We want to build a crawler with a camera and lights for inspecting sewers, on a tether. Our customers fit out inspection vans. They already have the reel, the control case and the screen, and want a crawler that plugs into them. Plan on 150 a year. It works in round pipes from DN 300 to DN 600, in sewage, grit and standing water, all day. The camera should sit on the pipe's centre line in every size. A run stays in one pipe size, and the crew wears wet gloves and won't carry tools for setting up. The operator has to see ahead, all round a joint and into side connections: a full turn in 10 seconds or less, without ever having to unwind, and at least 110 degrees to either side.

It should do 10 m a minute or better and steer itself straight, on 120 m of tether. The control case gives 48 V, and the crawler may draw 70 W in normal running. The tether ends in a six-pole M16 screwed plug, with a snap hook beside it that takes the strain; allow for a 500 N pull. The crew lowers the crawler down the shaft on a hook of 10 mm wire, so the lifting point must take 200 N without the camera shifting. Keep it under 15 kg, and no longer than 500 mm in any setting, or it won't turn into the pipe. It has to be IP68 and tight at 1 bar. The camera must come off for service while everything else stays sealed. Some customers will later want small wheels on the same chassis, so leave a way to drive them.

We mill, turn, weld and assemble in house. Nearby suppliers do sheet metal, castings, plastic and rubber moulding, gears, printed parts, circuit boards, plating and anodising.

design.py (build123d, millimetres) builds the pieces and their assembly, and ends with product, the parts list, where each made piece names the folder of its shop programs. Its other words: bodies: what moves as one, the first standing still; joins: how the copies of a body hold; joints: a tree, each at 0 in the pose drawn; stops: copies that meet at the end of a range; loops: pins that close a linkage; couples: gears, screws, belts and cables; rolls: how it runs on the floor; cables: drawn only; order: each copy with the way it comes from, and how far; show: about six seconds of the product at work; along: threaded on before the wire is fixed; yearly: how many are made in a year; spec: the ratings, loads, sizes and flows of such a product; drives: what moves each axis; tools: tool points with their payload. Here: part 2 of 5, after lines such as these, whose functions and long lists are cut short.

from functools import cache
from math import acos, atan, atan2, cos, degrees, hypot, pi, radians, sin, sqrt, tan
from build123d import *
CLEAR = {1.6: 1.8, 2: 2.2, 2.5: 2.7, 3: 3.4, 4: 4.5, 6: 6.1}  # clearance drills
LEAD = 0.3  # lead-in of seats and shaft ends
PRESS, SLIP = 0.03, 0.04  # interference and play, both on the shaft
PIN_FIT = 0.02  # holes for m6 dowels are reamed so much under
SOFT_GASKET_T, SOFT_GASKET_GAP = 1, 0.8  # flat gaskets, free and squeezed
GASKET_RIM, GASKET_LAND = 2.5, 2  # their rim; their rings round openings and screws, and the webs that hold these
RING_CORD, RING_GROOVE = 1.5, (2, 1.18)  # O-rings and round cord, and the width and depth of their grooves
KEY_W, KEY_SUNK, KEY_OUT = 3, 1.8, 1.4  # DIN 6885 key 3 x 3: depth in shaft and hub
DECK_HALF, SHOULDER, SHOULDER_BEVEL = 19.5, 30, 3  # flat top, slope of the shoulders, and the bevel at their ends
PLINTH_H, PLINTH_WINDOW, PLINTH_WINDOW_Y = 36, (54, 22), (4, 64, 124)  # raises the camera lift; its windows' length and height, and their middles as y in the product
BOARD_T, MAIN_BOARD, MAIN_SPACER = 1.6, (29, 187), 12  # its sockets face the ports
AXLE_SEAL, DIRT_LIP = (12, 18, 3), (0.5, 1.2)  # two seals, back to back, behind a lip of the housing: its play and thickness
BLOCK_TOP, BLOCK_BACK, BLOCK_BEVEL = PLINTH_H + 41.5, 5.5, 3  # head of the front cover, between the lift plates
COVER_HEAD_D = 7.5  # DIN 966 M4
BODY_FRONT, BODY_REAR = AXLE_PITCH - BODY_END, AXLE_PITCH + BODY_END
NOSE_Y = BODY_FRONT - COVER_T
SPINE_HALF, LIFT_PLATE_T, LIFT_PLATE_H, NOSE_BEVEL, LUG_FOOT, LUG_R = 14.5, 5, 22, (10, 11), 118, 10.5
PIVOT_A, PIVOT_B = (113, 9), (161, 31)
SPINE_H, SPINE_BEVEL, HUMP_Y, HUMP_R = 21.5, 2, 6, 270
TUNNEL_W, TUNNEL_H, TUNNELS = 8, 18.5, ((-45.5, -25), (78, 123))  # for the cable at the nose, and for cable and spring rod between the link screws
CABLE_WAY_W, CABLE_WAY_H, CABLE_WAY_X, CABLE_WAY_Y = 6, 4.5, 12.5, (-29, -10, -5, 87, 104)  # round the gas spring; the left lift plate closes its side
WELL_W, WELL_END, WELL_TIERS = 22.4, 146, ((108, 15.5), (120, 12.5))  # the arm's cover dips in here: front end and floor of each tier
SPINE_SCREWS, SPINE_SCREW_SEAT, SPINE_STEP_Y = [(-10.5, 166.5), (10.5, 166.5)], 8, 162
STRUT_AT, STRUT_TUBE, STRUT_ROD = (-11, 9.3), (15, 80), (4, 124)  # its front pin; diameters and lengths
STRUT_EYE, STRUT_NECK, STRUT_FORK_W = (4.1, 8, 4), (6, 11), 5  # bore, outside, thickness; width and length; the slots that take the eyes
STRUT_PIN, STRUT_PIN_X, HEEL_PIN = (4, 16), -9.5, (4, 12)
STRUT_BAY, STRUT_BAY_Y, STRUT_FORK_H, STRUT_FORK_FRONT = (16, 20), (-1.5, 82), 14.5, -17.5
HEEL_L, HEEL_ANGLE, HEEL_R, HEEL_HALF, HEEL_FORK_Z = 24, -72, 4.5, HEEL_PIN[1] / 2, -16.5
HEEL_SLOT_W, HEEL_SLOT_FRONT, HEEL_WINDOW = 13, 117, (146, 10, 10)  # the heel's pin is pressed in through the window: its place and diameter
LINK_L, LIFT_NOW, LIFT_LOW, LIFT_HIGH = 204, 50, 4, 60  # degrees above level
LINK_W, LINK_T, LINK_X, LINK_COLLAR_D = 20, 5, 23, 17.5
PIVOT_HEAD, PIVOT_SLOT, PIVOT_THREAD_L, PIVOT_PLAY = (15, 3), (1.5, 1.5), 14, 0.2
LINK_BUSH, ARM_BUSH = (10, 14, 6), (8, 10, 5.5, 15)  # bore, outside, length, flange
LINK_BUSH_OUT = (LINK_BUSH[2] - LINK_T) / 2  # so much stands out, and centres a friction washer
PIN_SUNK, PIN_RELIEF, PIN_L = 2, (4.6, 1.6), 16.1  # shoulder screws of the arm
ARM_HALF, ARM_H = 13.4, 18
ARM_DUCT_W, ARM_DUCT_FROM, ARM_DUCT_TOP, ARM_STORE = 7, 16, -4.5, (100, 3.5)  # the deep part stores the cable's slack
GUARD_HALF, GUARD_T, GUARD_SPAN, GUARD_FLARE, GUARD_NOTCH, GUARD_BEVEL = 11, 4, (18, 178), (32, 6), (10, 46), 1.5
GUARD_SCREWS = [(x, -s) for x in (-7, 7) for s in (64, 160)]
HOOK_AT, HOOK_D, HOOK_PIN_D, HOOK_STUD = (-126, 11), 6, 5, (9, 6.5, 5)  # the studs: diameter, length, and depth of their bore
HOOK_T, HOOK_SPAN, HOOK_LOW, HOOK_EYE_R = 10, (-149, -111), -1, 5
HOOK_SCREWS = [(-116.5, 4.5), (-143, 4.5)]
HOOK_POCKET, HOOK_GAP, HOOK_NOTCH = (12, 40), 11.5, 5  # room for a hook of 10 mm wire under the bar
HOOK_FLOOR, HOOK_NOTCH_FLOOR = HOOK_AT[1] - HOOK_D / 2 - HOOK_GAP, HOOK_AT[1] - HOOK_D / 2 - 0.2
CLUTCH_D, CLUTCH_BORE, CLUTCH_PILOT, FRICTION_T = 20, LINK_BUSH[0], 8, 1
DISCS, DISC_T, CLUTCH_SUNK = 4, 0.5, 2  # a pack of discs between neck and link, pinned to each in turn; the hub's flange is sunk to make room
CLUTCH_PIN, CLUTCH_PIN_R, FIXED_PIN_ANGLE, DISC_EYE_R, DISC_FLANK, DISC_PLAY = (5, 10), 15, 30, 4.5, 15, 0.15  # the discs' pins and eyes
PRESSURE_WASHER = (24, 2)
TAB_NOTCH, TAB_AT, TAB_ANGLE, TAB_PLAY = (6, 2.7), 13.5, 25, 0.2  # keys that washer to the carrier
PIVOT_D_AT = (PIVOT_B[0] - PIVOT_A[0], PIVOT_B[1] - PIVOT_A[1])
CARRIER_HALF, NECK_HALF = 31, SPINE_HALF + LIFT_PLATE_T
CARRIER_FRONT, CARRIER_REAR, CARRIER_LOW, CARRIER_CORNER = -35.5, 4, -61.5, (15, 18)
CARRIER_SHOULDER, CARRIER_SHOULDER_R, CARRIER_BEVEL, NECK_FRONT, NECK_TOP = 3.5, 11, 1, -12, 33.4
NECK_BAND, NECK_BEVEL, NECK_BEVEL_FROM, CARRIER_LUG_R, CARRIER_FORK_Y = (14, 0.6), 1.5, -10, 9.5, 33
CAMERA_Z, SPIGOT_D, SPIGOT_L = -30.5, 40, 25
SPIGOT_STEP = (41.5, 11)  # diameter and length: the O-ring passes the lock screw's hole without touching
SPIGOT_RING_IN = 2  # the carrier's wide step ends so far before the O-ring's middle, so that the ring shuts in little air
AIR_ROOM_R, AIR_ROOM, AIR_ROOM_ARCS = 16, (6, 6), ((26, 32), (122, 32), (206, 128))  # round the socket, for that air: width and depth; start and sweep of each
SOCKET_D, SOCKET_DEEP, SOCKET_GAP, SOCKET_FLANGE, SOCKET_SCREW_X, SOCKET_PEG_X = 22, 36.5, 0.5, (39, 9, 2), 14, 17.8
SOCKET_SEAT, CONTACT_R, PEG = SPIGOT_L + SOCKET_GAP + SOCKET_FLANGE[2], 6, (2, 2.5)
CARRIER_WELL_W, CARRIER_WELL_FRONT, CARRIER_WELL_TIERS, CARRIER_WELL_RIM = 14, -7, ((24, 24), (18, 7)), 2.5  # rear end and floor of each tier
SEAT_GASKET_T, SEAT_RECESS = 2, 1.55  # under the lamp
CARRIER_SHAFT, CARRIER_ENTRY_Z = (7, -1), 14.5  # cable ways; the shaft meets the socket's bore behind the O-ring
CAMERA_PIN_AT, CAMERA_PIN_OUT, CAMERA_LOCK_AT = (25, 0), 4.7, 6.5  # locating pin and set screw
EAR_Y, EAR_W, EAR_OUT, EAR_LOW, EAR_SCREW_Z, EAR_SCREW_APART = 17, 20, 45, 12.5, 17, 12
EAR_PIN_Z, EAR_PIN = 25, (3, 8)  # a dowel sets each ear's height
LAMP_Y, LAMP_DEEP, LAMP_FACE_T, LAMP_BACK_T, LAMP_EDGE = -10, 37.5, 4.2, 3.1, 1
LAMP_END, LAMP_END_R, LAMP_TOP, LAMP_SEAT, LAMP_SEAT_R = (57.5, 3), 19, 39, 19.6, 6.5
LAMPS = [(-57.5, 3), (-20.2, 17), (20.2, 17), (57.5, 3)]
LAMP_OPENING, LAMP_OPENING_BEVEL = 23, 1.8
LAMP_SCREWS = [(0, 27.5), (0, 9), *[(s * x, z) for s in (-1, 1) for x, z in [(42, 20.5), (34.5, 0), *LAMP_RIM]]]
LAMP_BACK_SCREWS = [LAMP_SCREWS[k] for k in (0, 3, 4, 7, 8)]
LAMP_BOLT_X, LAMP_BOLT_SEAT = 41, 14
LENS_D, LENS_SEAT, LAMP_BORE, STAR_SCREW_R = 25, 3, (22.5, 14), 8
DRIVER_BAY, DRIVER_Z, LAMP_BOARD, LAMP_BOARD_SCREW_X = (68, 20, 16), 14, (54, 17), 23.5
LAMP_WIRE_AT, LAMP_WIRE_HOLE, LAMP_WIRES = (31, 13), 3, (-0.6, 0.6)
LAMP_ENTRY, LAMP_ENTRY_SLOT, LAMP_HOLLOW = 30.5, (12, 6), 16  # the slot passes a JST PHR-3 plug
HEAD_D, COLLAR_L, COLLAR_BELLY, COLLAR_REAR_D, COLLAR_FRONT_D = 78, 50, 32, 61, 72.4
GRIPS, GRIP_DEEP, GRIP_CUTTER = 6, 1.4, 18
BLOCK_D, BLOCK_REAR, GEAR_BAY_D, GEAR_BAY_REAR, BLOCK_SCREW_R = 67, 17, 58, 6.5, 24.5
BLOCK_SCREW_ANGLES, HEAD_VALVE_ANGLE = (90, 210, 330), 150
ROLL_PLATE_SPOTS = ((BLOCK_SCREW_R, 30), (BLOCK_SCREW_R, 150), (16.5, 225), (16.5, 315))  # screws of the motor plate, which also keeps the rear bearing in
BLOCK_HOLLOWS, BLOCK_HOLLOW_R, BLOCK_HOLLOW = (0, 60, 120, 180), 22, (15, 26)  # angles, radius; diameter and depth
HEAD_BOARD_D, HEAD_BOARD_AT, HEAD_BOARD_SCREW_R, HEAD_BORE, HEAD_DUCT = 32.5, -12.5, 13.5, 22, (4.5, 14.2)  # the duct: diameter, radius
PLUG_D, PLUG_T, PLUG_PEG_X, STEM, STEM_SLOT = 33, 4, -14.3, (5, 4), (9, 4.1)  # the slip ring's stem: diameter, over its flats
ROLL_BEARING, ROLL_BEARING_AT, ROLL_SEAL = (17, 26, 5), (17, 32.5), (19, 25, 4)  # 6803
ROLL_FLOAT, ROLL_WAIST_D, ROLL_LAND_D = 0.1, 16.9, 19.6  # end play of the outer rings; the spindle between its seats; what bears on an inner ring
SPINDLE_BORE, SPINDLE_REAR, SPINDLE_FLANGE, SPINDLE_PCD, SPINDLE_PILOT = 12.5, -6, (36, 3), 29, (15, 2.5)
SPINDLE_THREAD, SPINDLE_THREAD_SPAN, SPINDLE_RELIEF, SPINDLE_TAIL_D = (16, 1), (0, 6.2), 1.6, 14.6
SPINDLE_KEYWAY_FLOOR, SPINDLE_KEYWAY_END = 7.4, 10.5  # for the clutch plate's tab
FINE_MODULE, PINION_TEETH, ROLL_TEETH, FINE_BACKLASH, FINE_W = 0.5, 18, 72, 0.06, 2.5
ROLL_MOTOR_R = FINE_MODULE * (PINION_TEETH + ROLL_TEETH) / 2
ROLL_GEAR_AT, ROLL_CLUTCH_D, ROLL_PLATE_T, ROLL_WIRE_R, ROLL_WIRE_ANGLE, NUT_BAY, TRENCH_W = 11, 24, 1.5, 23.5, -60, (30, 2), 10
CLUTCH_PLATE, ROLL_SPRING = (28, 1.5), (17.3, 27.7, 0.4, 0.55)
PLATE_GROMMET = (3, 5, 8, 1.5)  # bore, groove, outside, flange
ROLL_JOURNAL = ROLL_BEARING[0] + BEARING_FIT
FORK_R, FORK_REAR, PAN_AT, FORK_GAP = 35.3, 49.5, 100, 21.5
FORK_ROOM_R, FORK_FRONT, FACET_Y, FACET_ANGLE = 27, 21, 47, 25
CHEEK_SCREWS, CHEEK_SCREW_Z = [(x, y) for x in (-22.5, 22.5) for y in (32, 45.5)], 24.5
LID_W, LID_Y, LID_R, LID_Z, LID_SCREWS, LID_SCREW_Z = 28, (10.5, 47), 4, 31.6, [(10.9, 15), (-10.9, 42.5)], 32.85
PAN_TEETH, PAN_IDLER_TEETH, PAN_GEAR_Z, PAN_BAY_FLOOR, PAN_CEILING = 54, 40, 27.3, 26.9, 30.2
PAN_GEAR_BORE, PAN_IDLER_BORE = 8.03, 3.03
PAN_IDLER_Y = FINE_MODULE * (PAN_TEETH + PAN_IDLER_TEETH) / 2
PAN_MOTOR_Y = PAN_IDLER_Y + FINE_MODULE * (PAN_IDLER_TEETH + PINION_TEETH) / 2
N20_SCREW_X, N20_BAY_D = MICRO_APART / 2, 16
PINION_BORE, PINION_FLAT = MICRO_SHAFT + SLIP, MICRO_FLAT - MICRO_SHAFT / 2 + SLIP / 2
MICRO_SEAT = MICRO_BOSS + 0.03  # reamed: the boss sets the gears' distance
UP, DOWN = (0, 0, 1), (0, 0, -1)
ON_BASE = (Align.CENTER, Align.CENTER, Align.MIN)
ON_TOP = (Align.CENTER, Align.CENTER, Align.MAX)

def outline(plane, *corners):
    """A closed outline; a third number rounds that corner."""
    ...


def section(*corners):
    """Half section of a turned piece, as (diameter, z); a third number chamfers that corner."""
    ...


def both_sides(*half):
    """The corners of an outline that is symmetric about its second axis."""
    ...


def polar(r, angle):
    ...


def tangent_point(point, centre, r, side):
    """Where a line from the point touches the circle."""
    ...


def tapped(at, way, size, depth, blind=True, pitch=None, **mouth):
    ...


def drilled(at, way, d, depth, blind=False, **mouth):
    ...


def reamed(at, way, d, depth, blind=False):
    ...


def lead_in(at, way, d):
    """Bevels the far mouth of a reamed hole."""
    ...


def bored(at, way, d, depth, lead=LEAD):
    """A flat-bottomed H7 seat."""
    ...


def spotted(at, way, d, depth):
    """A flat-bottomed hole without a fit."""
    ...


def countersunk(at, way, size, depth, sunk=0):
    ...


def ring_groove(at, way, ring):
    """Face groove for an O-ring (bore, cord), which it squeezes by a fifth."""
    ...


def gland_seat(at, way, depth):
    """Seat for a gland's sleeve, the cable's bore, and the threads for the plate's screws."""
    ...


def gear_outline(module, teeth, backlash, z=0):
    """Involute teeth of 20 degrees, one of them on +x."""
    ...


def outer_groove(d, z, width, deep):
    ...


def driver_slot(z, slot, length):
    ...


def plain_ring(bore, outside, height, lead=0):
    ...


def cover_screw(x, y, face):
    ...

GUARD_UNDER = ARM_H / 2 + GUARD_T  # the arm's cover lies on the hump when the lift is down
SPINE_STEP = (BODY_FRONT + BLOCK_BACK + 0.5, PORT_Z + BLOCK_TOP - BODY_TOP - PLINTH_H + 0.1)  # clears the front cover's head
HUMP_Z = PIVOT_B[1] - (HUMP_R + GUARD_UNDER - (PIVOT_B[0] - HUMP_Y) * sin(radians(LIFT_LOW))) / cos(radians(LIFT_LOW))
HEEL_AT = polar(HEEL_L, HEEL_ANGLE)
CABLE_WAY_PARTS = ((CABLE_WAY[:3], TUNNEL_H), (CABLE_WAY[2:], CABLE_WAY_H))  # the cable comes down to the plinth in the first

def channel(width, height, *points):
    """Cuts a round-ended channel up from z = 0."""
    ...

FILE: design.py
def make_spine():
    nose, brow = (NOSE_Y + BLOCK_BEVEL, SPINE_STEP[1]), NOSE_Y + NOSE_BEVEL[0] + 1
    crest = (brow, HUMP_Z + sqrt(HUMP_R ** 2 - (brow - HUMP_Y) ** 2))
    tail = (HUMP_Y + sqrt(HUMP_R ** 2 - (SPINE_H - HUMP_Z) ** 2), SPINE_H)
    with BuildPart() as spine:
        with BuildSketch(Plane.YZ) as side:
            with BuildLine():
                Polyline(crest, (nose[0], nose[1] + 0.5), nose, SPINE_STEP, (SPINE_STEP[0], 0), (BODY_REAR, 0), (BODY_REAR, SPINE_H), tail)
                RadiusArc(tail, crest, -HUMP_R)
            make_face()
            fillet(side.vertices().sort_by_distance((*tail, 0))[0], 60)
        extrude(amount=SPINE_HALF, both=True)
        chamfer([e for e in spine.edges() if abs(e.center().X) > SPINE_HALF - 0.01 and e.bounding_box().min.Z > SPINE_H - 0.01], SPINE_BEVEL)
        for front, rear in TUNNELS:
            channel(TUNNEL_W, TUNNEL_H, (0, front + TUNNEL_W / 2), (0, rear - TUNNEL_W / 2))
        for points, height in CABLE_WAY_PARTS:
            channel(CABLE_WAY_W, height, *points)
        with BuildSketch():
            with Locations((0, sum(STRUT_BAY_Y) / 2)):
                RectangleRounded(STRUT_BAY[0], STRUT_BAY_Y[1] - STRUT_BAY_Y[0], 3.2)
        extrude(amount=STRUT_BAY[1], mode=Mode.SUBTRACT)
        channel(STRUT_FORK_W, STRUT_FORK_H, (0, STRUT_FORK_FRONT + STRUT_FORK_W / 2), (0, STRUT_BAY_Y[0] + STRUT_FORK_W))
        channel(HEEL_SLOT_W, SPINE_H, (0, HEEL_SLOT_FRONT + HEEL_SLOT_W / 2), (0, BODY_REAR))
        with Locations((0, SPINE_STEP_Y, SPINE_SCREW_SEAT)):
            Box(2 * SPINE_HALF, BODY_REAR - SPINE_STEP_Y, SPINE_H, align=(Align.CENTER, Align.MIN, Align.MIN), mode=Mode.SUBTRACT)
        for front, floor in WELL_TIERS:
            with BuildSketch(Plane.XY.offset(floor)):
                with Locations((0, (front + WELL_END) / 2)):
                    RectangleRounded(WELL_W, WELL_END - front, 3.2)
            extrude(amount=SPINE_H, mode=Mode.SUBTRACT)
        for s in (-1, 1):
            tapped((s * SPINE_HALF, *PIVOT_A), (-s, 0, 0), 6, SPINE_HALF - TUNNEL_W / 2, blind=False)
        for x, y in SPINE_SCREWS:
            drilled((x, y, SPINE_SCREW_SEAT), DOWN, CLEAR[4], SPINE_SCREW_SEAT)
        reamed((-SPINE_HALF, *STRUT_AT), (1, 0, 0), STRUT_PIN[0] - PIN_FIT, 2 * SPINE_HALF)
        drilled((-SPINE_HALF, *HEEL_WINDOW[:2]), (1, 0, 0), HEEL_WINDOW[2], 2 * SPINE_HALF)
    return spine.part


def make_plinth():
    """Stands on the body's deck under spine and lift plates; z = 0 is its top."""
    with BuildPart() as plinth:
        extrude(outline(Plane.YZ, (SPINE_STEP[0], -PLINTH_H), (BODY_REAR, -PLINTH_H), (BODY_REAR, 0), (SPINE_STEP[0], 0)), DECK_HALF, both=True)
        with BuildSketch(Plane.YZ):
            with Locations(*[(y, -PLINTH_H / 2) for y in PLINTH_WINDOW_Y]):
                SlotOverall(*PLINTH_WINDOW)
        extrude(amount=DECK_HALF + 1, both=True, mode=Mode.SUBTRACT)
        for x, y in SPINE_SCREWS:
            drilled((x, y, 0), DOWN, CLEAR[4], PLINTH_H)
    return plinth.part


def make_link():
    with BuildPart() as link:
        with BuildSketch():
            with Locations((LINK_L / 2, 0)):
                SlotCenterToCenter(LINK_L, LINK_W)
        extrude(amount=LINK_T)
        for x in (0, LINK_L):
            reamed((x, 0, LINK_T), DOWN, LINK_BUSH[1], LINK_T)
        reamed((LINK_L - CLUTCH_PIN_R, 0, LINK_T), DOWN, CLUTCH_PIN[0] - PIN_FIT, LINK_T)
    return link.part


SLEEVE_L = LINK_X + LINK_T + LINK_BUSH_OUT + PIVOT_PLAY - NECK_HALF
PIN_SHOULDER = NECK_HALF + PIVOT_PLAY - ARM_HALF + PIN_SUNK


def make_link_sleeve():
    """The link's lower journal; its screw clamps it on the lift plate."""
    flange, journal = LINK_X - LINK_BUSH_OUT - PIVOT_PLAY - NECK_HALF, LINK_BUSH[0] - SLIP
    with BuildPart() as sleeve:
        revolve(section((CLEAR[6], 0), (LINK_COLLAR_D, 0), (LINK_COLLAR_D, flange, LEAD), (journal, flange), (journal, SLEEVE_L, LEAD), (CLEAR[6], SLEEVE_L, LEAD)), Axis.Z)
    return sleeve.part


def make_link_screw():
    """z = 0 is the outer face of the lift plate."""
    top = SLEEVE_L + PIVOT_HEAD[1]
    with BuildPart() as screw:
        revolve(section((0, -PIVOT_THREAD_L), (6, -PIVOT_THREAD_L, 0.7), (6, SLEEVE_L), (PIVOT_HEAD[0], SLEEVE_L), (PIVOT_HEAD[0], top, 0.6), (0, top)), Axis.Z)
        driver_slot(top, PIVOT_SLOT, PIVOT_HEAD[0])
    return screw.part


def make_arm_pin():
    """A shoulder screw: it is tight in the arm, and turns in the lug's bush."""
    journal, neck, run_out = ARM_BUSH[0] - SLIP, PIN_RELIEF[0], -PIN_SHOULDER - PIN_RELIEF[1]
    with BuildPart() as pin:
        revolve(section((0, -PIN_L), (6, -PIN_L, 0.7), (6, run_out), (neck, run_out), (neck, -PIN_SHOULDER), (journal, -PIN_SHOULDER, 0.2), (journal, 0),
                        (PIVOT_HEAD[0], 0), (PIVOT_HEAD[0], PIVOT_HEAD[1], 0.6), (0, PIVOT_HEAD[1])), Axis.Z)
        driver_slot(PIVOT_HEAD[1], PIVOT_SLOT, PIVOT_HEAD[0])
    return pin.part


def make_arm():
    """Lies along -y from its lower pivot."""
    flank = degrees(acos((ARM_H / 2 - HEEL_R) / HEEL_L))
    front, rear = ([polar(ARM_H / 2, a), (HEEL_AT[0] + polar(HEEL_R, a)[0], HEEL_AT[1] + polar(HEEL_R, a)[1])] for a in (HEEL_ANGLE - flank, HEEL_ANGLE + flank))
    root = front[0][0] + (front[0][1] + ARM_H / 2) * tan(radians(HEEL_ANGLE - flank))  # where the heel's front meets the underside
    with BuildPart() as arm:
        with BuildSketch(Plane.YZ):
            with Locations((-LINK_L / 2, 0)):
                SlotCenterToCenter(LINK_L, ARM_H)
        extrude(amount=ARM_HALF, both=True)
        extrude(outline(Plane.YZ, (-ARM_H, 0), (-ARM_H, -ARM_H / 2), (root, -ARM_H / 2, 6.5), front[1], *rear[::-1]), HEEL_HALF, both=True)
        with Locations((0, *HEEL_AT)):
            Cylinder(HEEL_R, 2 * HEEL_HALF, rotation=(0, 90, 0))
        with Locations((0, 0, HEEL_FORK_Z)):
            Box(STRUT_FORK_W, 2 * HEEL_L, HEEL_L, align=ON_TOP, mode=Mode.SUBTRACT)
        reamed((HEEL_HALF, *HEEL_AT), (-1, 0, 0), HEEL_PIN[0] - PIN_FIT, 2 * HEEL_HALF)
        with BuildSketch(Plane.XY.offset(ARM_DUCT_TOP)):
            with Locations((0, -ARM_DUCT_FROM - LINK_L / 2)):
                SlotOverall(LINK_L, ARM_DUCT_W, rotation=90)
        extrude(amount=-ARM_H, mode=Mode.SUBTRACT)
        with BuildSketch(Plane.XY.offset(ARM_STORE[1])):
            with Locations((0, -(ARM_DUCT_FROM + ARM_STORE[0]) / 2)):
                SlotOverall(ARM_STORE[0] - ARM_DUCT_FROM, ARM_DUCT_W, rotation=90)
        extrude(amount=-ARM_H, mode=Mode.SUBTRACT)
        with BuildSketch(Plane.XY.offset(HOOK_FLOOR)):
            with Locations((0, sum(HOOK_SPAN) / 2)):
                RectangleRounded(*HOOK_POCKET, 3.2)
        extrude(amount=ARM_H, mode=Mode.SUBTRACT)
        with Locations((0, HOOK_AT[0], HOOK_NOTCH_FLOOR)):  # the bar crosses here
            Box(2 * ARM_HALF, HOOK_NOTCH, HOOK_D, align=ON_BASE, mode=Mode.SUBTRACT)
        for x, y in GUARD_SCREWS:
            tapped((x, y, -ARM_H / 2), UP, 2, 5)
        for s in (-1, 1):
            for y in (0, -LINK_L):
                bored((s * ARM_HALF, y, 0), (-s, 0, 0), ARM_BUSH[0], PIN_SUNK)
                tapped((s * (ARM_HALF - PIN_SUNK), y, 0), (-s, 0, 0), 6, PIN_L - PIN_SHOULDER + 1.7)
            for y, z in HOOK_SCREWS:
                tapped((s * ARM_HALF, y, z), (-s, 0, 0), 4, ARM_HALF - HOOK_POCKET[0] / 2, blind=False)
    return arm.part


def make_arm_cover():
    (near, far), (run, flare), top = GUARD_SPAN, GUARD_FLARE, -ARM_H / 2
    with BuildPart() as cover:
        extrude(outline(Plane.YZ, (-far, top), (-far, -GUARD_UNDER, 2), (-near - run, -GUARD_UNDER, 50), (-near, -GUARD_UNDER - flare), (-near, top)), GUARD_HALF, both=True)
        chamfer([e for e in cover.edges() if abs(e.center().X) > GUARD_HALF - 0.01 and e.center().Z < top - 0.01], GUARD_BEVEL)
        with BuildSketch(Plane.XY.offset(top)):  # the cable enters the arm here
            with Locations((0, -near)):
                SlotOverall(2 * (GUARD_NOTCH[1] - near), GUARD_NOTCH[0], rotation=90)
        extrude(amount=-GUARD_T - flare, mode=Mode.SUBTRACT)
        for x, y in GUARD_SCREWS:
            countersunk((x, y, -GUARD_UNDER), UP, 2, GUARD_T)
    return cover.part


def make_hook_cheek():
    heel, toe = [(y, ARM_H / 2 + 0.5) for y in HOOK_SPAN]
    with BuildPart() as cheek:
        extrude(outline(Plane.XY, (heel[0], HOOK_LOW, 1), (toe[0], HOOK_LOW, 1), (*toe, 2), tangent_point(toe, HOOK_AT, HOOK_EYE_R, 1), tangent_point(heel, HOOK_AT, HOOK_EYE_R, -1), (*heel, 2)), HOOK_T)
        with Locations(HOOK_AT):
            Cylinder(HOOK_EYE_R, HOOK_T, align=ON_BASE)
        reamed((*HOOK_AT, HOOK_T), DOWN, HOOK_PIN_D, HOOK_T)
        for y, z in HOOK_SCREWS:  # sunk from both faces, so that one cheek serves either side
            cover_screw(y, z, HOOK_T)
            drilled((y, z, 0), UP, CLEAR[4], HOOK_T, cone=COVER_HEAD_D)
    return cheek.part


def make_hook_bar():
    end, pin = ARM_HALF + HOOK_T + HOOK_STUD[2] - 0.5, HOOK_PIN_D + PRESS
    with BuildPart() as bar:
        revolve(section((0, -end), (pin, -end, LEAD), (pin, -ARM_HALF), (HOOK_D, -ARM_HALF), (HOOK_D, ARM_HALF), (pin, ARM_HALF), (pin, end, LEAD), (0, end)), Axis.Z)
    return bar.part


def make_hook_stud():
    """Caps an end of the bar; a forked lowering claw takes the two."""
    d, length, deep = HOOK_STUD
    with BuildPart() as stud:
        revolve(section((HOOK_PIN_D, 0, LEAD), (d, 0), (d, length, LEAD), (0, length), (0, deep), (HOOK_PIN_D, deep)), Axis.Z)
    return stud.part


CLUTCH_FLANGE = LINK_X - FRICTION_T - DISCS * DISC_T - NECK_HALF  # heights from the neck's side: the face of the hub's flange,
CLUTCH_WASHERS = (LINK_X - FRICTION_T - NECK_HALF, LINK_X + LINK_T - NECK_HALF)  # the friction washers,
CLUTCH_STACK = CLUTCH_WASHERS[1] + FRICTION_T + PRESSURE_WASHER[1]  # and the disc springs


def make_clutch_hub():
    """Its pilot is knurled, and pressed into the carrier."""
    end, foot, pilot, journal = CLUTCH_STACK - 0.5, -CLUTCH_SUNK - CLUTCH_PILOT, CLUTCH_BORE + PRESS, CLUTCH_BORE - SLIP
    with BuildPart() as hub:
        revolve(section((0, foot), (pilot, foot, 0.5), (pilot, -CLUTCH_SUNK), (CLUTCH_D, -CLUTCH_SUNK), (CLUTCH_D, CLUTCH_FLANGE), (journal, CLUTCH_FLANGE),
                        (journal, end, LEAD), (0, end)), Axis.Z)
        tapped((0, 0, end), DOWN, 6, end - foot, blind=False)
    return hub.part


def clutch_disc():
    """Turns on the hub; its eye, on +y, hangs on a pin."""
    x, y = polar(DISC_EYE_R, DISC_FLANK)
    with BuildPart() as disc:
        with BuildSketch():
            Circle(CLUTCH_D / 2)
            Polygon(*both_sides((x + (CLUTCH_PIN_R + y) * tan(radians(DISC_FLANK)), 0), (x, CLUTCH_PIN_R + y)), align=None)
            Circle((CLUTCH_BORE + DISC_PLAY) / 2, mode=Mode.SUBTRACT)
            with Locations((0, CLUTCH_PIN_R)):
                Circle(DISC_EYE_R)
                Circle((CLUTCH_PIN[0] + DISC_PLAY) / 2, mode=Mode.SUBTRACT)
        extrude(amount=DISC_T)
    return disc.part


def make_link_disc():
    return clutch_disc()


def make_fixed_disc():
    return clutch_disc()


def make_friction_washer():
    return plain_ring(LINK_BUSH[1] + 0.2, CLUTCH_D, FRICTION_T)


def make_pressure_washer():
    with BuildPart() as washer:
        with BuildSketch():
            Circle(PRESSURE_WASHER[0] / 2)
            SlotCenterPoint((0, -TAB_AT / 2), (0, -TAB_AT), TAB_NOTCH[0] - 2 * TAB_PLAY)
            Circle(CLUTCH_BORE / 2 + 0.15, mode=Mode.SUBTRACT)
        extrude(amount=PRESSURE_WASHER[1])
    return washer.part


NECK_SLOPE = degrees(atan2(NECK_TOP, NECK_FRONT - CARRIER_FRONT))
NECK_FACE = Plane((0, CARRIER_FRONT, 0), (1, 0, 0), (0, *polar(1, NECK_SLOPE + 90)))


def well_outline(z, rear, rim=0):
    """The cable well in the carrier's neck."""
    with BuildSketch(Plane.XY.offset(z)) as sketch:
        with Locations((0, (CARRIER_WELL_FRONT + rear) / 2)):
            RectangleRounded(CARRIER_WELL_W + 2 * rim, rear - CARRIER_WELL_FRONT + 2 * rim, 5.2 + rim)
    return sketch.sketch


def make_carrier():
    stop = polar(LINK_W / 2, 270 - LIFT_HIGH)  # the links lie on this slope at the top of their travel
    on_stop = lambda y: (y, stop[1] - (y - stop[0]) * tan(radians(LIFT_HIGH)))
    waist = (CARRIER_REAR, -18)
    low, high = (polar(CLUTCH_PIN_R, -angle) for angle in (LIFT_LOW, LIFT_HIGH))  # ends of the track of the link's pin, which drains downward
    mouth = (low[0] + 6, low[1] - 10)
    with BuildPart() as carrier:
        extrude(outline(Plane.YZ, (CARRIER_FRONT, CARRIER_LOW), (CARRIER_REAR, CARRIER_LOW), on_stop(CARRIER_REAR), on_stop(stop[0]), (stop[0], CARRIER_SHOULDER),
                        (CARRIER_FRONT, CARRIER_SHOULDER, CARRIER_SHOULDER_R)), CARRIER_HALF, both=True)
        chamfer([e for e in carrier.edges() if abs(e.center().X) > CARRIER_HALF - 0.01 and e.center().Y < stop[0] - 1 and e.center().Z > CARRIER_LOW + 1], CARRIER_BEVEL)
        Cylinder(PRESSURE_WASHER[0] / 2 + 0.5, 4 * CARRIER_HALF, rotation=(0, 90, 0), mode=Mode.SUBTRACT)
        for s in (-1, 1):  # notches for the tabs of the pressure washers
            with BuildSketch(Plane.YZ.offset(s * CARRIER_HALF)):
                SlotCenterPoint(polar(TAB_AT / 2, 180 + TAB_ANGLE), polar(TAB_AT, 180 + TAB_ANGLE), TAB_NOTCH[0])
            extrude(amount=-s * TAB_NOTCH[1], mode=Mode.SUBTRACT)
        crown = (CARRIER_FORK_Y, NECK_TOP)
        extrude(outline(Plane.YZ, (CARRIER_FRONT, CARRIER_LOW), (CARRIER_REAR, CARRIER_LOW), (*waist, 9), tangent_point(waist, PIVOT_D_AT, CARRIER_LUG_R, 1),
                        tangent_point(crown, PIVOT_D_AT, CARRIER_LUG_R, -1), crown, (NECK_FRONT, NECK_TOP), (CARRIER_FRONT, 0)), NECK_HALF, both=True)
        with Locations((0, *PIVOT_D_AT)):
            Cylinder(CARRIER_LUG_R, 2 * NECK_HALF, rotation=(0, 90, 0))
        for s in (-1, 1):
            extrude(outline(Plane.XZ, (s * CARRIER_HALF, CARRIER_LOW), (s * CARRIER_HALF, CARRIER_LOW + CARRIER_CORNER[1]), (s * (CARRIER_HALF - CARRIER_CORNER[0]), CARRIER_LOW)), 50, both=True, mode=Mode.SUBTRACT)
        with BuildSketch(Plane.XY.offset(NECK_TOP)):  # fork for the arm
            with Locations((0, CARRIER_FORK_Y)):
                RectangleRounded(2 * SPINE_HALF, 40, 5.5, align=(Align.CENTER, Align.MIN))
        extrude(amount=CARRIER_LOW, mode=Mode.SUBTRACT)
        with BuildSketch(NECK_FACE):  # shallow band down the neck
            Rectangle(NECK_BAND[0], 100)
        extrude(amount=-NECK_BAND[1], mode=Mode.SUBTRACT)
        for s in (-1, 1):  # bevels down the neck's edges, and along its top, where they clear the lamp's fillets
            foot = Plane(NECK_FACE.from_local_coords((0, NECK_BEVEL_FROM, 0)), (1, 0, 0), NECK_FACE.y_dir)
            extrude(outline(foot, (s * (NECK_HALF - NECK_BEVEL), 0), (s * NECK_HALF, 0), (s * NECK_HALF, NECK_BEVEL)), 60, dir=foot.z_dir, mode=Mode.SUBTRACT)
            extrude(outline(Plane.XZ, (s * (NECK_HALF - NECK_BEVEL), NECK_TOP), (s * NECK_HALF, NECK_TOP), (s * NECK_HALF, NECK_TOP - NECK_BEVEL)), 60, both=True, mode=Mode.SUBTRACT)
            with BuildSketch(Plane.YZ.offset(s * NECK_HALF)):  # room for the clutch hub's flange, and for the link's pin
                Circle(CLUTCH_D / 2 + 0.2)
                with BuildLine() as track:
                    CenterArc((0, 0), CLUTCH_PIN_R, -LIFT_HIGH, LIFT_HIGH - LIFT_LOW)
                SlotArc(track.edges()[0], CLUTCH_PIN[0] + 1)
                SlotCenterPoint(mouth, low, CLUTCH_PIN[0] + 1)
                Polygon(low, high, mouth, align=None)
            extrude(amount=-s * CLUTCH_SUNK, mode=Mode.SUBTRACT)
        for rear, floor in CARRIER_WELL_TIERS:
            extrude(well_outline(floor, rear), NECK_TOP - floor, mode=Mode.SUBTRACT)
        extrude(well_outline(NECK_TOP, CARRIER_WELL_TIERS[0][0], CARRIER_WELL_RIM + 0.1), -SEAT_RECESS, mode=Mode.SUBTRACT)  # the lamp seats on the metal round it
        inside, back, step = lambda deep, x=0: (x, CARRIER_FRONT + deep, CAMERA_Z), (0, 1, 0), -SPIGOT_RING_AT - SPIGOT_RING_IN
        bored(inside(0), back, SPIGOT_STEP[0], step, 1)
        bored(inside(step), back, SPIGOT_D, SOCKET_SEAT - step, 0.7)
        bored(inside(SOCKET_SEAT), back, SOCKET_D, SOCKET_DEEP - SOCKET_SEAT, 0.6)
        with BuildSketch(Plane(inside(SOCKET_SEAT), (1, 0, 0), (0, -1, 0))):  # air rooms, clear of the socket's flange and the cable shaft
            for start, sweep_angle in AIR_ROOM_ARCS:
                with BuildLine() as middle:
                    CenterArc((0, 0), AIR_ROOM_R, start, sweep_angle)
                SlotArc(middle.edges()[0], AIR_ROOM[0])
        extrude(amount=AIR_ROOM[1], dir=back, mode=Mode.SUBTRACT)
        reamed(inside(SOCKET_SEAT, SOCKET_PEG_X), back, PEG[0], PEG[1] + 1.5, blind=True)
        for s in (-1, 1):
            tapped(inside(SOCKET_SEAT, s * SOCKET_SCREW_X), back, 2, 4.8)
        rear, floor = CARRIER_WELL_TIERS[1]
        drilled((0, CARRIER_SHAFT[1], floor), DOWN, CARRIER_SHAFT[0], floor - CAMERA_Z - 8, blind=True)
        gland_seat((0, CARRIER_FORK_Y, CARRIER_ENTRY_Z), (0, -1, 0), CARRIER_FORK_Y - rear)
        spotted((CAMERA_PIN_AT[0], CARRIER_FRONT, CAMERA_Z + CAMERA_PIN_AT[1]), back, 3.05, CAMERA_PIN_OUT + 0.8)
        tapped((0, CARRIER_FRONT + CAMERA_LOCK_AT, CARRIER_LOW), UP, 5, CAMERA_Z - CARRIER_LOW - SPIGOT_STEP[0] / 2 + 1, blind=False)
        for s in (-1, 1):
            inward = (-s, 0, 0)
            bored((s * (NECK_HALF - CLUTCH_SUNK), 0, 0), inward, CLUTCH_BORE, CLUTCH_PILOT + 1.5)
            reamed((s * NECK_HALF, *polar(CLUTCH_PIN_R, FIXED_PIN_ANGLE)), inward, CLUTCH_PIN[0] - PIN_FIT, CLUTCH_PIN[1] - 2, blind=True)
            for k in (-1, 1):
                tapped((s * NECK_HALF, EAR_Y + k * EAR_SCREW_APART / 2, EAR_SCREW_Z), inward, 3, 7)
            reamed((s * NECK_HALF, EAR_Y, EAR_PIN_Z), inward, EAR_PIN[0] - PIN_FIT, EAR_PIN[1] / 2 + 1, blind=True)
        reamed((NECK_HALF, *PIVOT_D_AT), (-1, 0, 0), ARM_BUSH[1], 2 * NECK_HALF)
        lead_in((-NECK_HALF, *PIVOT_D_AT), (1, 0, 0), ARM_BUSH[1])
    return carrier.part


# ---- Light bar: x across, y up, z toward the front
LAMP_WING = tangent_point((LAMP_SEAT, 0), LAMP_END, LAMP_END_R, 1)  # where the sloping underside meets the round end


def lamp_outline():
    rise = LAMP_TOP - LAMP_END_R - LAMP_END[1]
    drop = (LAMP_END[0] ** 2 - rise ** 2) / (2 * rise)  # of the arch's centre, under those of the ends
    x, y = polar(LAMP_END_R, degrees(atan2(drop, LAMP_END[0])))
    x, y = LAMP_END[0] + x, LAMP_END[1] + y
    with BuildSketch() as sketch:
        with BuildLine():
            ThreePointArc((-x, y), (0, LAMP_TOP), (x, y))
            for s in (-1, 1):
                ThreePointArc((s * x, y), (s * (LAMP_END[0] + LAMP_END_R), LAMP_END[1]), (s * LAMP_WING[0], LAMP_WING[1]))
            Polyline((-LAMP_WING[0], LAMP_WING[1]), (-LAMP_SEAT, 0), (LAMP_SEAT, 0), LAMP_WING)
        make_face()
        fillet(sketch.vertices().filter_by_position(Axis.Y, -0.1, 0.1), LAMP_SEAT_R)
    return sketch.sketch


def wing_y(x):
    return (x - LAMP_SEAT) * LAMP_WING[1] / (LAMP_WING[0] - LAMP_SEAT)


STAR_SCREWS = [(x, y + s * STAR_SCREW_R) for x, y in LAMPS for s in (-1, 1)]

def make_lamp_housing():
    with BuildPart() as housing:
        extrude(lamp_outline(), -LAMP_DEEP)
        with BuildSketch():  # wire ways between the lamps of each wing
            for outer, inner in (LAMPS[:2], LAMPS[:1:-1]):
                SlotCenterPoint(((outer[0] + inner[0]) / 2, (outer[1] + inner[1]) / 2), inner, 6)
        extrude(amount=-LAMP_BORE[1], mode=Mode.SUBTRACT)
        with Locations(*LAMPS):
            Cylinder(LENS_D / 2 + 0.1, LENS_SEAT, align=ON_TOP, mode=Mode.SUBTRACT)
            Cylinder(LAMP_BORE[0] / 2, LAMP_BORE[1], align=ON_TOP, mode=Mode.SUBTRACT)
        with BuildSketch(Plane.XY.offset(-LAMP_DEEP)):
            with Locations((0, DRIVER_Z)):
                RectangleRounded(*DRIVER_BAY[:2], 3.2)
        extrude(amount=DRIVER_BAY[2], mode=Mode.SUBTRACT)
        with Locations(*[(x, y, -LAMP_DEEP) for x, y in LAMPS[::3]]):  # hollow behind the outer lamps
            Cylinder(LAMP_BORE[0] / 2, LAMP_HOLLOW, align=ON_BASE, mode=Mode.SUBTRACT)
        with BuildSketch(Plane.XZ):
            with Locations((0, -LAMP_ENTRY)):
                SlotOverall(*LAMP_ENTRY_SLOT)
        extrude(amount=-DRIVER_Z, mode=Mode.SUBTRACT)
        for x, y in LAMP_SCREWS:
            tapped((x, y, 0), DOWN, 2, 5.8)
        for x, y in LAMP_BACK_SCREWS:
            tapped((x, y, -LAMP_DEEP), UP, 2, 4.8)
        for x, y in STAR_SCREWS:
            tapped((x, y, -LAMP_BORE[1]), DOWN, 2, 4.1)
        for s in (-1, 1):
            tapped((s * LAMP_BOARD_SCREW_X, DRIVER_Z, DRIVER_BAY[2] - LAMP_DEEP), UP, 2, 5.1)
            drilled((s * LAMP_WIRE_AT[0], LAMP_WIRE_AT[1], DRIVER_BAY[2] - LAMP_DEEP), UP, LAMP_WIRE_HOLE, LAMP_DEEP - DRIVER_BAY[2] - LAMP_BORE[1])
            drilled((s * LAMP_BOLT_X, LAMP_TOP, LAMP_Y - EAR_Y), (0, -1, 0), CLEAR[4], LAMP_TOP - wing_y(LAMP_BOLT_X + 3), mouth=7.5, mouth_deep=LAMP_TOP - LAMP_BOLT_SEAT)
    return housing.part


def make_lamp_face():
    with BuildPart() as face:
        extrude(lamp_outline(), LAMP_FACE_T)
        fillet(face.faces().sort_by(Axis.Z)[-1].edges(), LAMP_EDGE)
        for x, y in LAMPS:
            drilled((x, y, LAMP_FACE_T), DOWN, LAMP_OPENING, LAMP_FACE_T, cone=LAMP_OPENING + 2 * LAMP_OPENING_BEVEL)
        for x, y in LAMP_SCREWS:
            countersunk((x, y, LAMP_FACE_T), DOWN, 2, LAMP_FACE_T)
    return face.part


def make_lamp_back():
    with BuildPart() as back:
        extrude(lamp_outline(), LAMP_BACK_T)
        fillet(back.faces().sort_by(Axis.Z)[-1].edges(), LAMP_EDGE)
        for x, y in LAMP_BACK_SCREWS:
            countersunk((x, y, LAMP_BACK_T), DOWN, 2, LAMP_BACK_T)
    return back.part


def make_lamp_gasket():
    """Cut down to narrow lands, so that the M2 screws squeeze it all round, and on the lenses' rims."""
    land = GASKET_LAND
    with BuildSketch() as windows:
        add(lamp_outline())
        offset(amount=-GASKET_RIM)
        with Locations(*LAMPS):
            Circle(LAMP_OPENING / 2 + land, mode=Mode.SUBTRACT)
        with Locations(*LAMP_SCREWS):
            Circle(CLEAR[2] / 2 + land, mode=Mode.SUBTRACT)
        with Locations(LAMP_SCREWS[0], *LAMPS[1:3]):  # webs through the middle screws and the inner lamps,
            Rectangle(land, 2 * LAMP_TOP, mode=Mode.SUBTRACT)
        for upper, lower in (LAMP_SCREWS[2:4], LAMP_SCREWS[6:8]):  # and through the two screws of each wing
            with Locations(lower):
                Rectangle(2 * LAMP_TOP, land, rotation=degrees(atan2(upper[1] - lower[1], upper[0] - lower[0])), mode=Mode.SUBTRACT)
    with BuildPart() as gasket:
        with BuildSketch():
            add(lamp_outline())
            add(windows.sketch, mode=Mode.SUBTRACT)
            with Locations(*LAMPS):
                Circle(LAMP_OPENING / 2, mode=Mode.SUBTRACT)
            with Locations(*LAMP_SCREWS):
                Circle(CLEAR[2] / 2, mode=Mode.SUBTRACT)
        extrude(amount=SOFT_GASKET_T)
    return gasket.part


def make_seat_gasket():
    """Lies in a recess round the carrier's cable well, whose depth sets its squeeze."""
    with BuildPart() as gasket:
        with BuildSketch():
            add(well_outline(0, CARRIER_WELL_TIERS[0][0], CARRIER_WELL_RIM))
            add(well_outline(0, CARRIER_WELL_TIERS[0][0]), mode=Mode.SUBTRACT)
        extrude(amount=SEAT_GASKET_T)
    return gasket.part


def make_lamp_ear():
    """Stands on the neck's side at x = 0; y = 0 is its middle, heights are the carrier's."""
    out, top = EAR_OUT - NECK_HALF, NECK_TOP + wing_y(NECK_HALF + NECK_BEVEL)  # its slope begins past the lamp's fillet
    with BuildPart() as ear:
        extrude(outline(Plane.XZ, (0, EAR_LOW), (out, EAR_LOW, 3), (out, NECK_TOP + wing_y(EAR_OUT)), (NECK_BEVEL, top), (0, top)), EAR_W / 2, both=True)
        for k in (-1, 1):
            drilled((out, k * EAR_SCREW_APART / 2, EAR_SCREW_Z), (-1, 0, 0), CLEAR[3], out, mouth=6, mouth_deep=out - 14)
        reamed((0, 0, EAR_PIN_Z), (1, 0, 0), EAR_PIN[0] + 0.03, EAR_PIN[1] / 2 + 1, blind=True)
        tapped((LAMP_BOLT_X - NECK_HALF, 0, EAR_LOW), UP, 4, NECK_TOP + wing_y(LAMP_BOLT_X - 2) - EAR_LOW, blind=False)
    return ear.part


def make_lamp_board():
    with BuildPart() as board:
        with BuildSketch():
            RectangleRounded(*LAMP_BOARD, 1.5)
            with Locations((-LAMP_BOARD_SCREW_X, 0), (LAMP_BOARD_SCREW_X, 0)):
                Circle(CLEAR[2] / 2, mode=Mode.SUBTRACT)
        extrude(amount=BOARD_T)
    return board.part


# ---- Head rotation: z forward along the axis, y up
BLOCK_SCREWS = [polar(BLOCK_SCREW_R, a) for a in BLOCK_SCREW_ANGLES]
ROLL_PLATE_SCREWS = [polar(*spot) for spot in ROLL_PLATE_SPOTS]
SPINDLE_SCREWS = [polar(SPINDLE_PCD / 2, 45 + 90 * k) for k in range(4)]
ROLL_PLATE_PINS, ROLL_PLATE_PIN = [polar(BLOCK_SCREW_R, 240), (0, 17)], (2.5, 6)
ROLL_PLATE_FIT, ROLL_PLATE_SLOT_L = ROLL_PLATE_PIN[0] + 0.03, 3.5  # the plate's hole and slot for these pins
ROLL_WIRE_AT, HEAD_DUCT_AT, HEAD_VALVE_AT = polar(ROLL_WIRE_R, ROLL_WIRE_ANGLE), polar(HEAD_DUCT[1], ROLL_WIRE_ANGLE), polar(BLOCK_SCREW_R, HEAD_VALVE_ANGLE)
HEAD_VALVE_SEAT = 2.2
SPIGOT_RING_AT, BLOCK_RING_AT = -16, 46  # middles of the O-ring grooves
LOCK_GROOVE = (5.5, 37)  # width and diameter
FORK_AT = PAN_AT - FORK_REAR
BLOCK_RECESS = FORK_AT - SPINDLE_FLANGE[1] - 0.5
HEAD_BOARD_SCREWS = [(0, -HEAD_BOARD_SCREW_R), (0, HEAD_BOARD_SCREW_R)]


def make_collar():
    spigot, step, belly = SPIGOT_D - SLIP, SPIGOT_STEP[0] - SLIP, (HEAD_D / 2, COLLAR_BELLY)  # camera joint 40 H7/f7
    with BuildPart() as collar:
        with BuildSketch(Plane.XZ):
            with BuildLine():
                TangentArc(belly, (COLLAR_FRONT_D / 2, COLLAR_L), tangent=(0, 1))
                TangentArc(belly, (COLLAR_REAR_D / 2, 0), tangent=(0, -1))
                Polyline((COLLAR_REAR_D / 2, 0), (0, 0), (0, COLLAR_L), (COLLAR_FRONT_D / 2, COLLAR_L))
            make_face()
        revolve(axis=Axis.Z)
        revolve(section((0, 0), (step, 0), (step, -SPIGOT_STEP[1], LEAD), (spigot, -SPIGOT_STEP[1]), (spigot, -SPIGOT_L, 0.8), (0, -SPIGOT_L)), Axis.Z)
        outer_groove(spigot, SPIGOT_RING_AT, *RING_GROOVE)
        outer_groove(step, -CAMERA_LOCK_AT, LOCK_GROOVE[0], (step - LOCK_GROOVE[1]) / 2)
        revolve(section((0, COLLAR_L), (BLOCK_D + 1.2, COLLAR_L), (BLOCK_D, COLLAR_L - 0.6), (BLOCK_D, BLOCK_REAR), (GEAR_BAY_D, BLOCK_REAR), (GEAR_BAY_D, GEAR_BAY_REAR), (NUT_BAY[0], GEAR_BAY_REAR), NUT_BAY,
                        (HEAD_BORE, NUT_BAY[1]), (HEAD_BORE, HEAD_BOARD_AT), (PLUG_D, HEAD_BOARD_AT), (PLUG_D, 0.6 - SPIGOT_L), (PLUG_D + 0.7, -SPIGOT_L), (0, -SPIGOT_L)), Axis.Z, mode=Mode.SUBTRACT)
        with BuildSketch(Plane.XY.offset(NUT_BAY[1])):  # a trench and a duct keep the motor's lead off the clutch
            SlotCenterPoint(polar(ROLL_WIRE_R / 2, ROLL_WIRE_ANGLE), ROLL_WIRE_AT, TRENCH_W)
        extrude(amount=GEAR_BAY_REAR, mode=Mode.SUBTRACT)
        drilled((*HEAD_DUCT_AT, HEAD_BOARD_AT), UP, HEAD_DUCT[0], NUT_BAY[1] - HEAD_BOARD_AT)
        with PolarLocations(HEAD_D / 2 - GRIP_DEEP + GRIP_CUTTER / 2, GRIPS, start_angle=3):
            Cylinder(GRIP_CUTTER / 2, COLLAR_L, align=ON_BASE, mode=Mode.SUBTRACT)
        for x, y in BLOCK_SCREWS:
            drilled((x, y, 0), UP, CLEAR[3], GEAR_BAY_REAR, mouth=7.2, mouth_deep=3.8)
        for x, y in HEAD_BOARD_SCREWS:
            tapped((x, y, HEAD_BOARD_AT), UP, 2, 5.1)
        reamed((PLUG_PEG_X, 0, HEAD_BOARD_AT), UP, PEG[0], PEG[1] + 1.5, blind=True)
        tapped((*HEAD_VALVE_AT, 0), UP, 4, GEAR_BAY_REAR, blind=False, mouth=6.5, mouth_deep=HEAD_VALVE_SEAT)  # gas fill port
        reamed((*CAMERA_PIN_AT, 0), UP, 3 - PIN_FIT, 4, blind=True)
    return collar.part


def make_bearing_block():
    """The outer rings slide into its H7 seat, between its shoulder and the motor plate."""
    d, seat, seat_end = BLOCK_D - SLIP, ROLL_BEARING[1], ROLL_BEARING_AT[1] + ROLL_BEARING[2] + ROLL_FLOAT
    lip, lip_at = ROLL_SEAL[0] + DIRT_LIP[0], BLOCK_RECESS - DIRT_LIP[1]
    with BuildPart() as block:
        revolve(section((seat, BLOCK_REAR, LEAD), (d, BLOCK_REAR, 0.5), (d, COLLAR_L), (SPINDLE_FLANGE[0] + 1, COLLAR_L), (SPINDLE_FLANGE[0] + 1, BLOCK_RECESS),
                        (lip, BLOCK_RECESS), (lip, lip_at), (ROLL_SEAL[1], lip_at), (ROLL_SEAL[1], seat_end), (seat, seat_end)), Axis.Z)
        outer_groove(d, BLOCK_RING_AT, *RING_GROOVE)
        drilled((*ROLL_WIRE_AT, BLOCK_REAR), UP, PLATE_GROMMET[2] + 1, 26.5, blind=True)
        spotted((0, -ROLL_MOTOR_R, BLOCK_REAR), UP, N20_BAY_D, 27.5)
        for angle in BLOCK_HOLLOWS:
            spotted((*polar(BLOCK_HOLLOW_R, angle), BLOCK_REAR), UP, *BLOCK_HOLLOW)
        for x, y in ROLL_PLATE_PINS:
            reamed((x, y, BLOCK_REAR), UP, ROLL_PLATE_PIN[0] - PIN_FIT, 5, blind=True)
        for x, y in BLOCK_SCREWS:
            tapped((x, y, BLOCK_REAR), UP, 3, 8)
        for x, y in ROLL_PLATE_SCREWS:
            tapped((x, y, BLOCK_REAR), UP, 2, 5.2)
    return block.part


def make_bearing_spacer():
    """Stands between the inner rings: the thrust ring is pressed home on metal, not on the balls."""
    return plain_ring(ROLL_BEARING[0] + 0.1, ROLL_LAND_D, ROLL_BEARING_AT[1] - ROLL_BEARING_AT[0] - ROLL_BEARING[2])


def make_motor_plate():
    """The dowel beside the motor places it; the other only clocks it, in a slot that points at the first."""
    near, far = ROLL_PLATE_PINS
    with BuildPart() as plate:
        with BuildSketch():
            Circle(GEAR_BAY_D / 2 - 0.3)
            Circle(ROLL_CLUTCH_D / 2 + 0.25, mode=Mode.SUBTRACT)
            with Locations(*BLOCK_SCREWS):
                Circle(CLEAR[3] / 2, mode=Mode.SUBTRACT)
            with Locations(*ROLL_PLATE_SCREWS):
                Circle(CLEAR[2] / 2, mode=Mode.SUBTRACT)
            with Locations(ROLL_WIRE_AT):
                Circle(PLATE_GROMMET[1] / 2, mode=Mode.SUBTRACT)
            with Locations((-N20_SCREW_X, -ROLL_MOTOR_R), (N20_SCREW_X, -ROLL_MOTOR_R)):
                Circle(CLEAR[1.6] / 2, mode=Mode.SUBTRACT)
            with Locations(far):
                SlotOverall(ROLL_PLATE_SLOT_L, ROLL_PLATE_FIT, rotation=degrees(atan2(far[1] - near[1], far[0] - near[0])), mode=Mode.SUBTRACT)
        extrude(amount=ROLL_PLATE_T)
        reamed((0, -ROLL_MOTOR_R, ROLL_PLATE_T), DOWN, MICRO_SEAT, ROLL_PLATE_T)
        reamed((*near, ROLL_PLATE_T), DOWN, ROLL_PLATE_FIT, ROLL_PLATE_T)
    return plate.part


THRUST_RING_AT = ROLL_GEAR_AT + FINE_W + 0.5
SPINDLE_WAIST = (ROLL_BEARING_AT[0] + ROLL_BEARING[2] + 0.5, ROLL_BEARING_AT[1] - 0.5)


def make_spindle():
    """Only the seats of thrust ring and bearings are tight: these slide over the clutch's seat and the waist."""
    shoulder, flange, journal = ROLL_BEARING_AT[1] + ROLL_BEARING[2], FORK_AT - SPINDLE_FLANGE[1], ROLL_JOURNAL
    tail, clutch, pilot, (start, end) = SPINDLE_TAIL_D, ROLL_BEARING[0] - SLIP, SPINDLE_PILOT[0] - SLIP, SPINDLE_THREAD_SPAN
    with BuildPart() as spindle:
        revolve(section((SPINDLE_BORE, SPINDLE_REAR, LEAD), (tail, SPINDLE_REAR), (tail, start), (SPINDLE_THREAD[0], start + 0.7), (SPINDLE_THREAD[0], end), (tail, end), (tail, end + SPINDLE_RELIEF), (clutch, end + SPINDLE_RELIEF, 0.5),
                        (clutch, THRUST_RING_AT - LEAD), (journal, THRUST_RING_AT), (journal, SPINDLE_WAIST[0]), *[(ROLL_WAIST_D, z) for z in SPINDLE_WAIST], (journal, SPINDLE_WAIST[1]),
                        (journal, shoulder), (ROLL_SEAL[0], shoulder, LEAD), (ROLL_SEAL[0], flange), (SPINDLE_FLANGE[0], flange), (SPINDLE_FLANGE[0], FORK_AT), (pilot, FORK_AT),
                        (pilot, FORK_AT + SPINDLE_PILOT[1], LEAD), (SPINDLE_BORE, FORK_AT + SPINDLE_PILOT[1])), Axis.Z)
        with BuildSketch(Plane.YZ.offset(SPINDLE_KEYWAY_FLOOR)):
            SlotCenterPoint((0, (start + SPINDLE_KEYWAY_END) / 2 - 1), (0, SPINDLE_KEYWAY_END), KEY_W)
        extrude(amount=KEY_W, mode=Mode.SUBTRACT)
        for x, y in SPINDLE_SCREWS:
            countersunk((x, y, flange), UP, 2.5, SPINDLE_FLANGE[1])
    return spindle.part


def make_thrust_ring():
    """Pressed on the spindle: it holds the inner rings and their spacer against the shoulder, and is the driven face of the slip clutch."""
    height, bore = ROLL_BEARING_AT[0] - THRUST_RING_AT, ROLL_JOURNAL - PRESS
    with BuildPart() as ring:
        revolve(section((bore, 0), (ROLL_CLUTCH_D, 0), (ROLL_CLUTCH_D, height - 0.5), (ROLL_LAND_D, height - 0.5), (ROLL_LAND_D, height), (bore, height, LEAD)), Axis.Z)
    return ring.part


def make_clutch_lining():
    return plain_ring(ROLL_BEARING[0] + 0.2, ROLL_CLUTCH_D, 0.5)


def make_clutch_plate():
    """The clutch's second face; its tab keeps a slipping gear from turning the nut."""
    with BuildPart() as plate:
        with BuildSketch():
            Circle(CLUTCH_PLATE[0] / 2)
            Circle(ROLL_BEARING[0] / 2 + 0.15, mode=Mode.SUBTRACT)
            with Locations((SPINDLE_KEYWAY_FLOOR + 0.15, 0)):
                Rectangle(KEY_W, KEY_W - 2 * TAB_PLAY, align=(Align.MIN, Align.CENTER))
        extrude(amount=CLUTCH_PLATE[1])
    return plate.part


def fine_gear(teeth, bore, hub=None):
    """A gear of the head; its hub, if it has one, is given by its diameter and the heights of its two ends."""
    low, high = hub[1:] if hub else (0, FINE_W)
    with BuildPart() as gear:
        extrude(gear_outline(FINE_MODULE, teeth, FINE_BACKLASH), FINE_W)
        if hub:
            with Locations((0, 0, low)):
                Cylinder(hub[0] / 2, high - low, align=ON_BASE)
        revolve(section((0, low), (bore + 2 * LEAD, low), (bore, low + LEAD), (bore, high), (0, high)), Axis.Z, mode=Mode.SUBTRACT)
    return gear.part


def make_roll_gear():
    return fine_gear(ROLL_TEETH, ROLL_BEARING[0])


def make_pinion():
    with BuildPart() as pinion:
        extrude(gear_outline(FINE_MODULE, PINION_TEETH, FINE_BACKLASH), FINE_W)
        with BuildSketch():  # D bore for the motor's shaft
            Circle(PINION_BORE / 2)
            with Locations((0, PINION_FLAT)):
                Rectangle(PINION_BORE, PINION_BORE, align=(Align.CENTER, Align.MIN), mode=Mode.SUBTRACT)
        extrude(amount=FINE_W, mode=Mode.SUBTRACT)
    return pinion.part


def make_pan_idler():
    return fine_gear(PAN_IDLER_TEETH, PAN_IDLER_BORE, (6, PAN_BAY_FLOOR - PAN_GEAR_Z, LID_Z - 0.3 - PAN_GEAR_Z))  # the lid keeps it on its pin


def make_pan_gear():
    return fine_gear(PAN_TEETH, PAN_GEAR_BORE)


def make_head_board():
    """Faces the plug, so that its x is the head's -x. Its slot passes the slip ring's plugs, and keeps the stem from turning."""
    with BuildPart() as board:
        with BuildSketch():
            Circle(HEAD_BOARD_D / 2)
            RectangleRounded(*STEM_SLOT, 1, mode=Mode.SUBTRACT)
            SlotCenterPoint(*[polar(r, 180 - ROLL_WIRE_ANGLE) for r in (HEAD_BOARD_D / 2, HEAD_DUCT[1])], HEAD_DUCT[0], mode=Mode.SUBTRACT)
            with Locations((-PLUG_PEG_X, 0)):
                Circle(PEG[0] / 2 + 0.05, mode=Mode.SUBTRACT)
            with Locations(*HEAD_BOARD_SCREWS):
                Circle(CLEAR[2] / 2, mode=Mode.SUBTRACT)
        extrude(amount=BOARD_T)
    return board.part


# ---- Fork: x to the left, y to the rear, z along the pan axis
FORK_RING, CHEEK_RING = (18, 1.5), (17, 1.5)


def make_fork_base():
    slope = tan(radians(FACET_ANGLE))
    with BuildPart() as base:
        with BuildSketch(Plane.XZ.offset(-FORK_REAR)):
            Circle(FORK_R)
            Rectangle(2 * HEAD_D, 2 * FORK_GAP, mode=Mode.INTERSECT)
        extrude(amount=FORK_REAR - FORK_FRONT)
        plan = both_sides((FORK_R - (FACET_Y - FORK_FRONT) * slope, FORK_FRONT), (FORK_R + 5 * slope, FACET_Y + 5))
        extrude(outline(Plane.XY, *plan), FORK_R, both=True, mode=Mode.INTERSECT)
        Cylinder(FORK_ROOM_R, HEAD_D, mode=Mode.SUBTRACT)
        drilled((0, PAN_MOTOR_Y, FORK_GAP), DOWN, N20_BAY_D, 2 * FORK_GAP)
        bored((0, FORK_REAR, 0), (0, -1, 0), SPINDLE_PILOT[0], 10)
        ring_groove((0, FORK_REAR, 0), (0, -1, 0), FORK_RING)
        for x, z in SPINDLE_SCREWS:
            tapped((x, FORK_REAR, z), (0, -1, 0), 2.5, 5.8)
        for s in (-1, 1):
            ring_groove((0, PAN_MOTOR_Y, s * FORK_GAP), (0, 0, -s), CHEEK_RING)
            for x, y in CHEEK_SCREWS:
                tapped((x, y, s * FORK_GAP), (0, 0, -s), 2.5, 6.1)
    return base.part


def lid_outline(z, gap=0):
    with BuildSketch(Plane.XY.offset(z)) as sketch:
        with Locations((0, sum(LID_Y) / 2)):
            RectangleRounded(LID_W - 2 * gap, LID_Y[1] - LID_Y[0] - 2 * gap, LID_R - gap)
    return sketch.sketch


def gear_bay(z):
    """Room for the pan drive's idler and pinion."""
    with BuildSketch(Plane.XY.offset(z)) as sketch:
        with Locations((0, PAN_IDLER_Y)):
            Circle(FINE_MODULE * (PAN_IDLER_TEETH + 2) / 2 + 0.5)
        with Locations((0, PAN_MOTOR_Y - 1)):
            RectangleRounded(14, 14, 3.2)
    return sketch.sketch
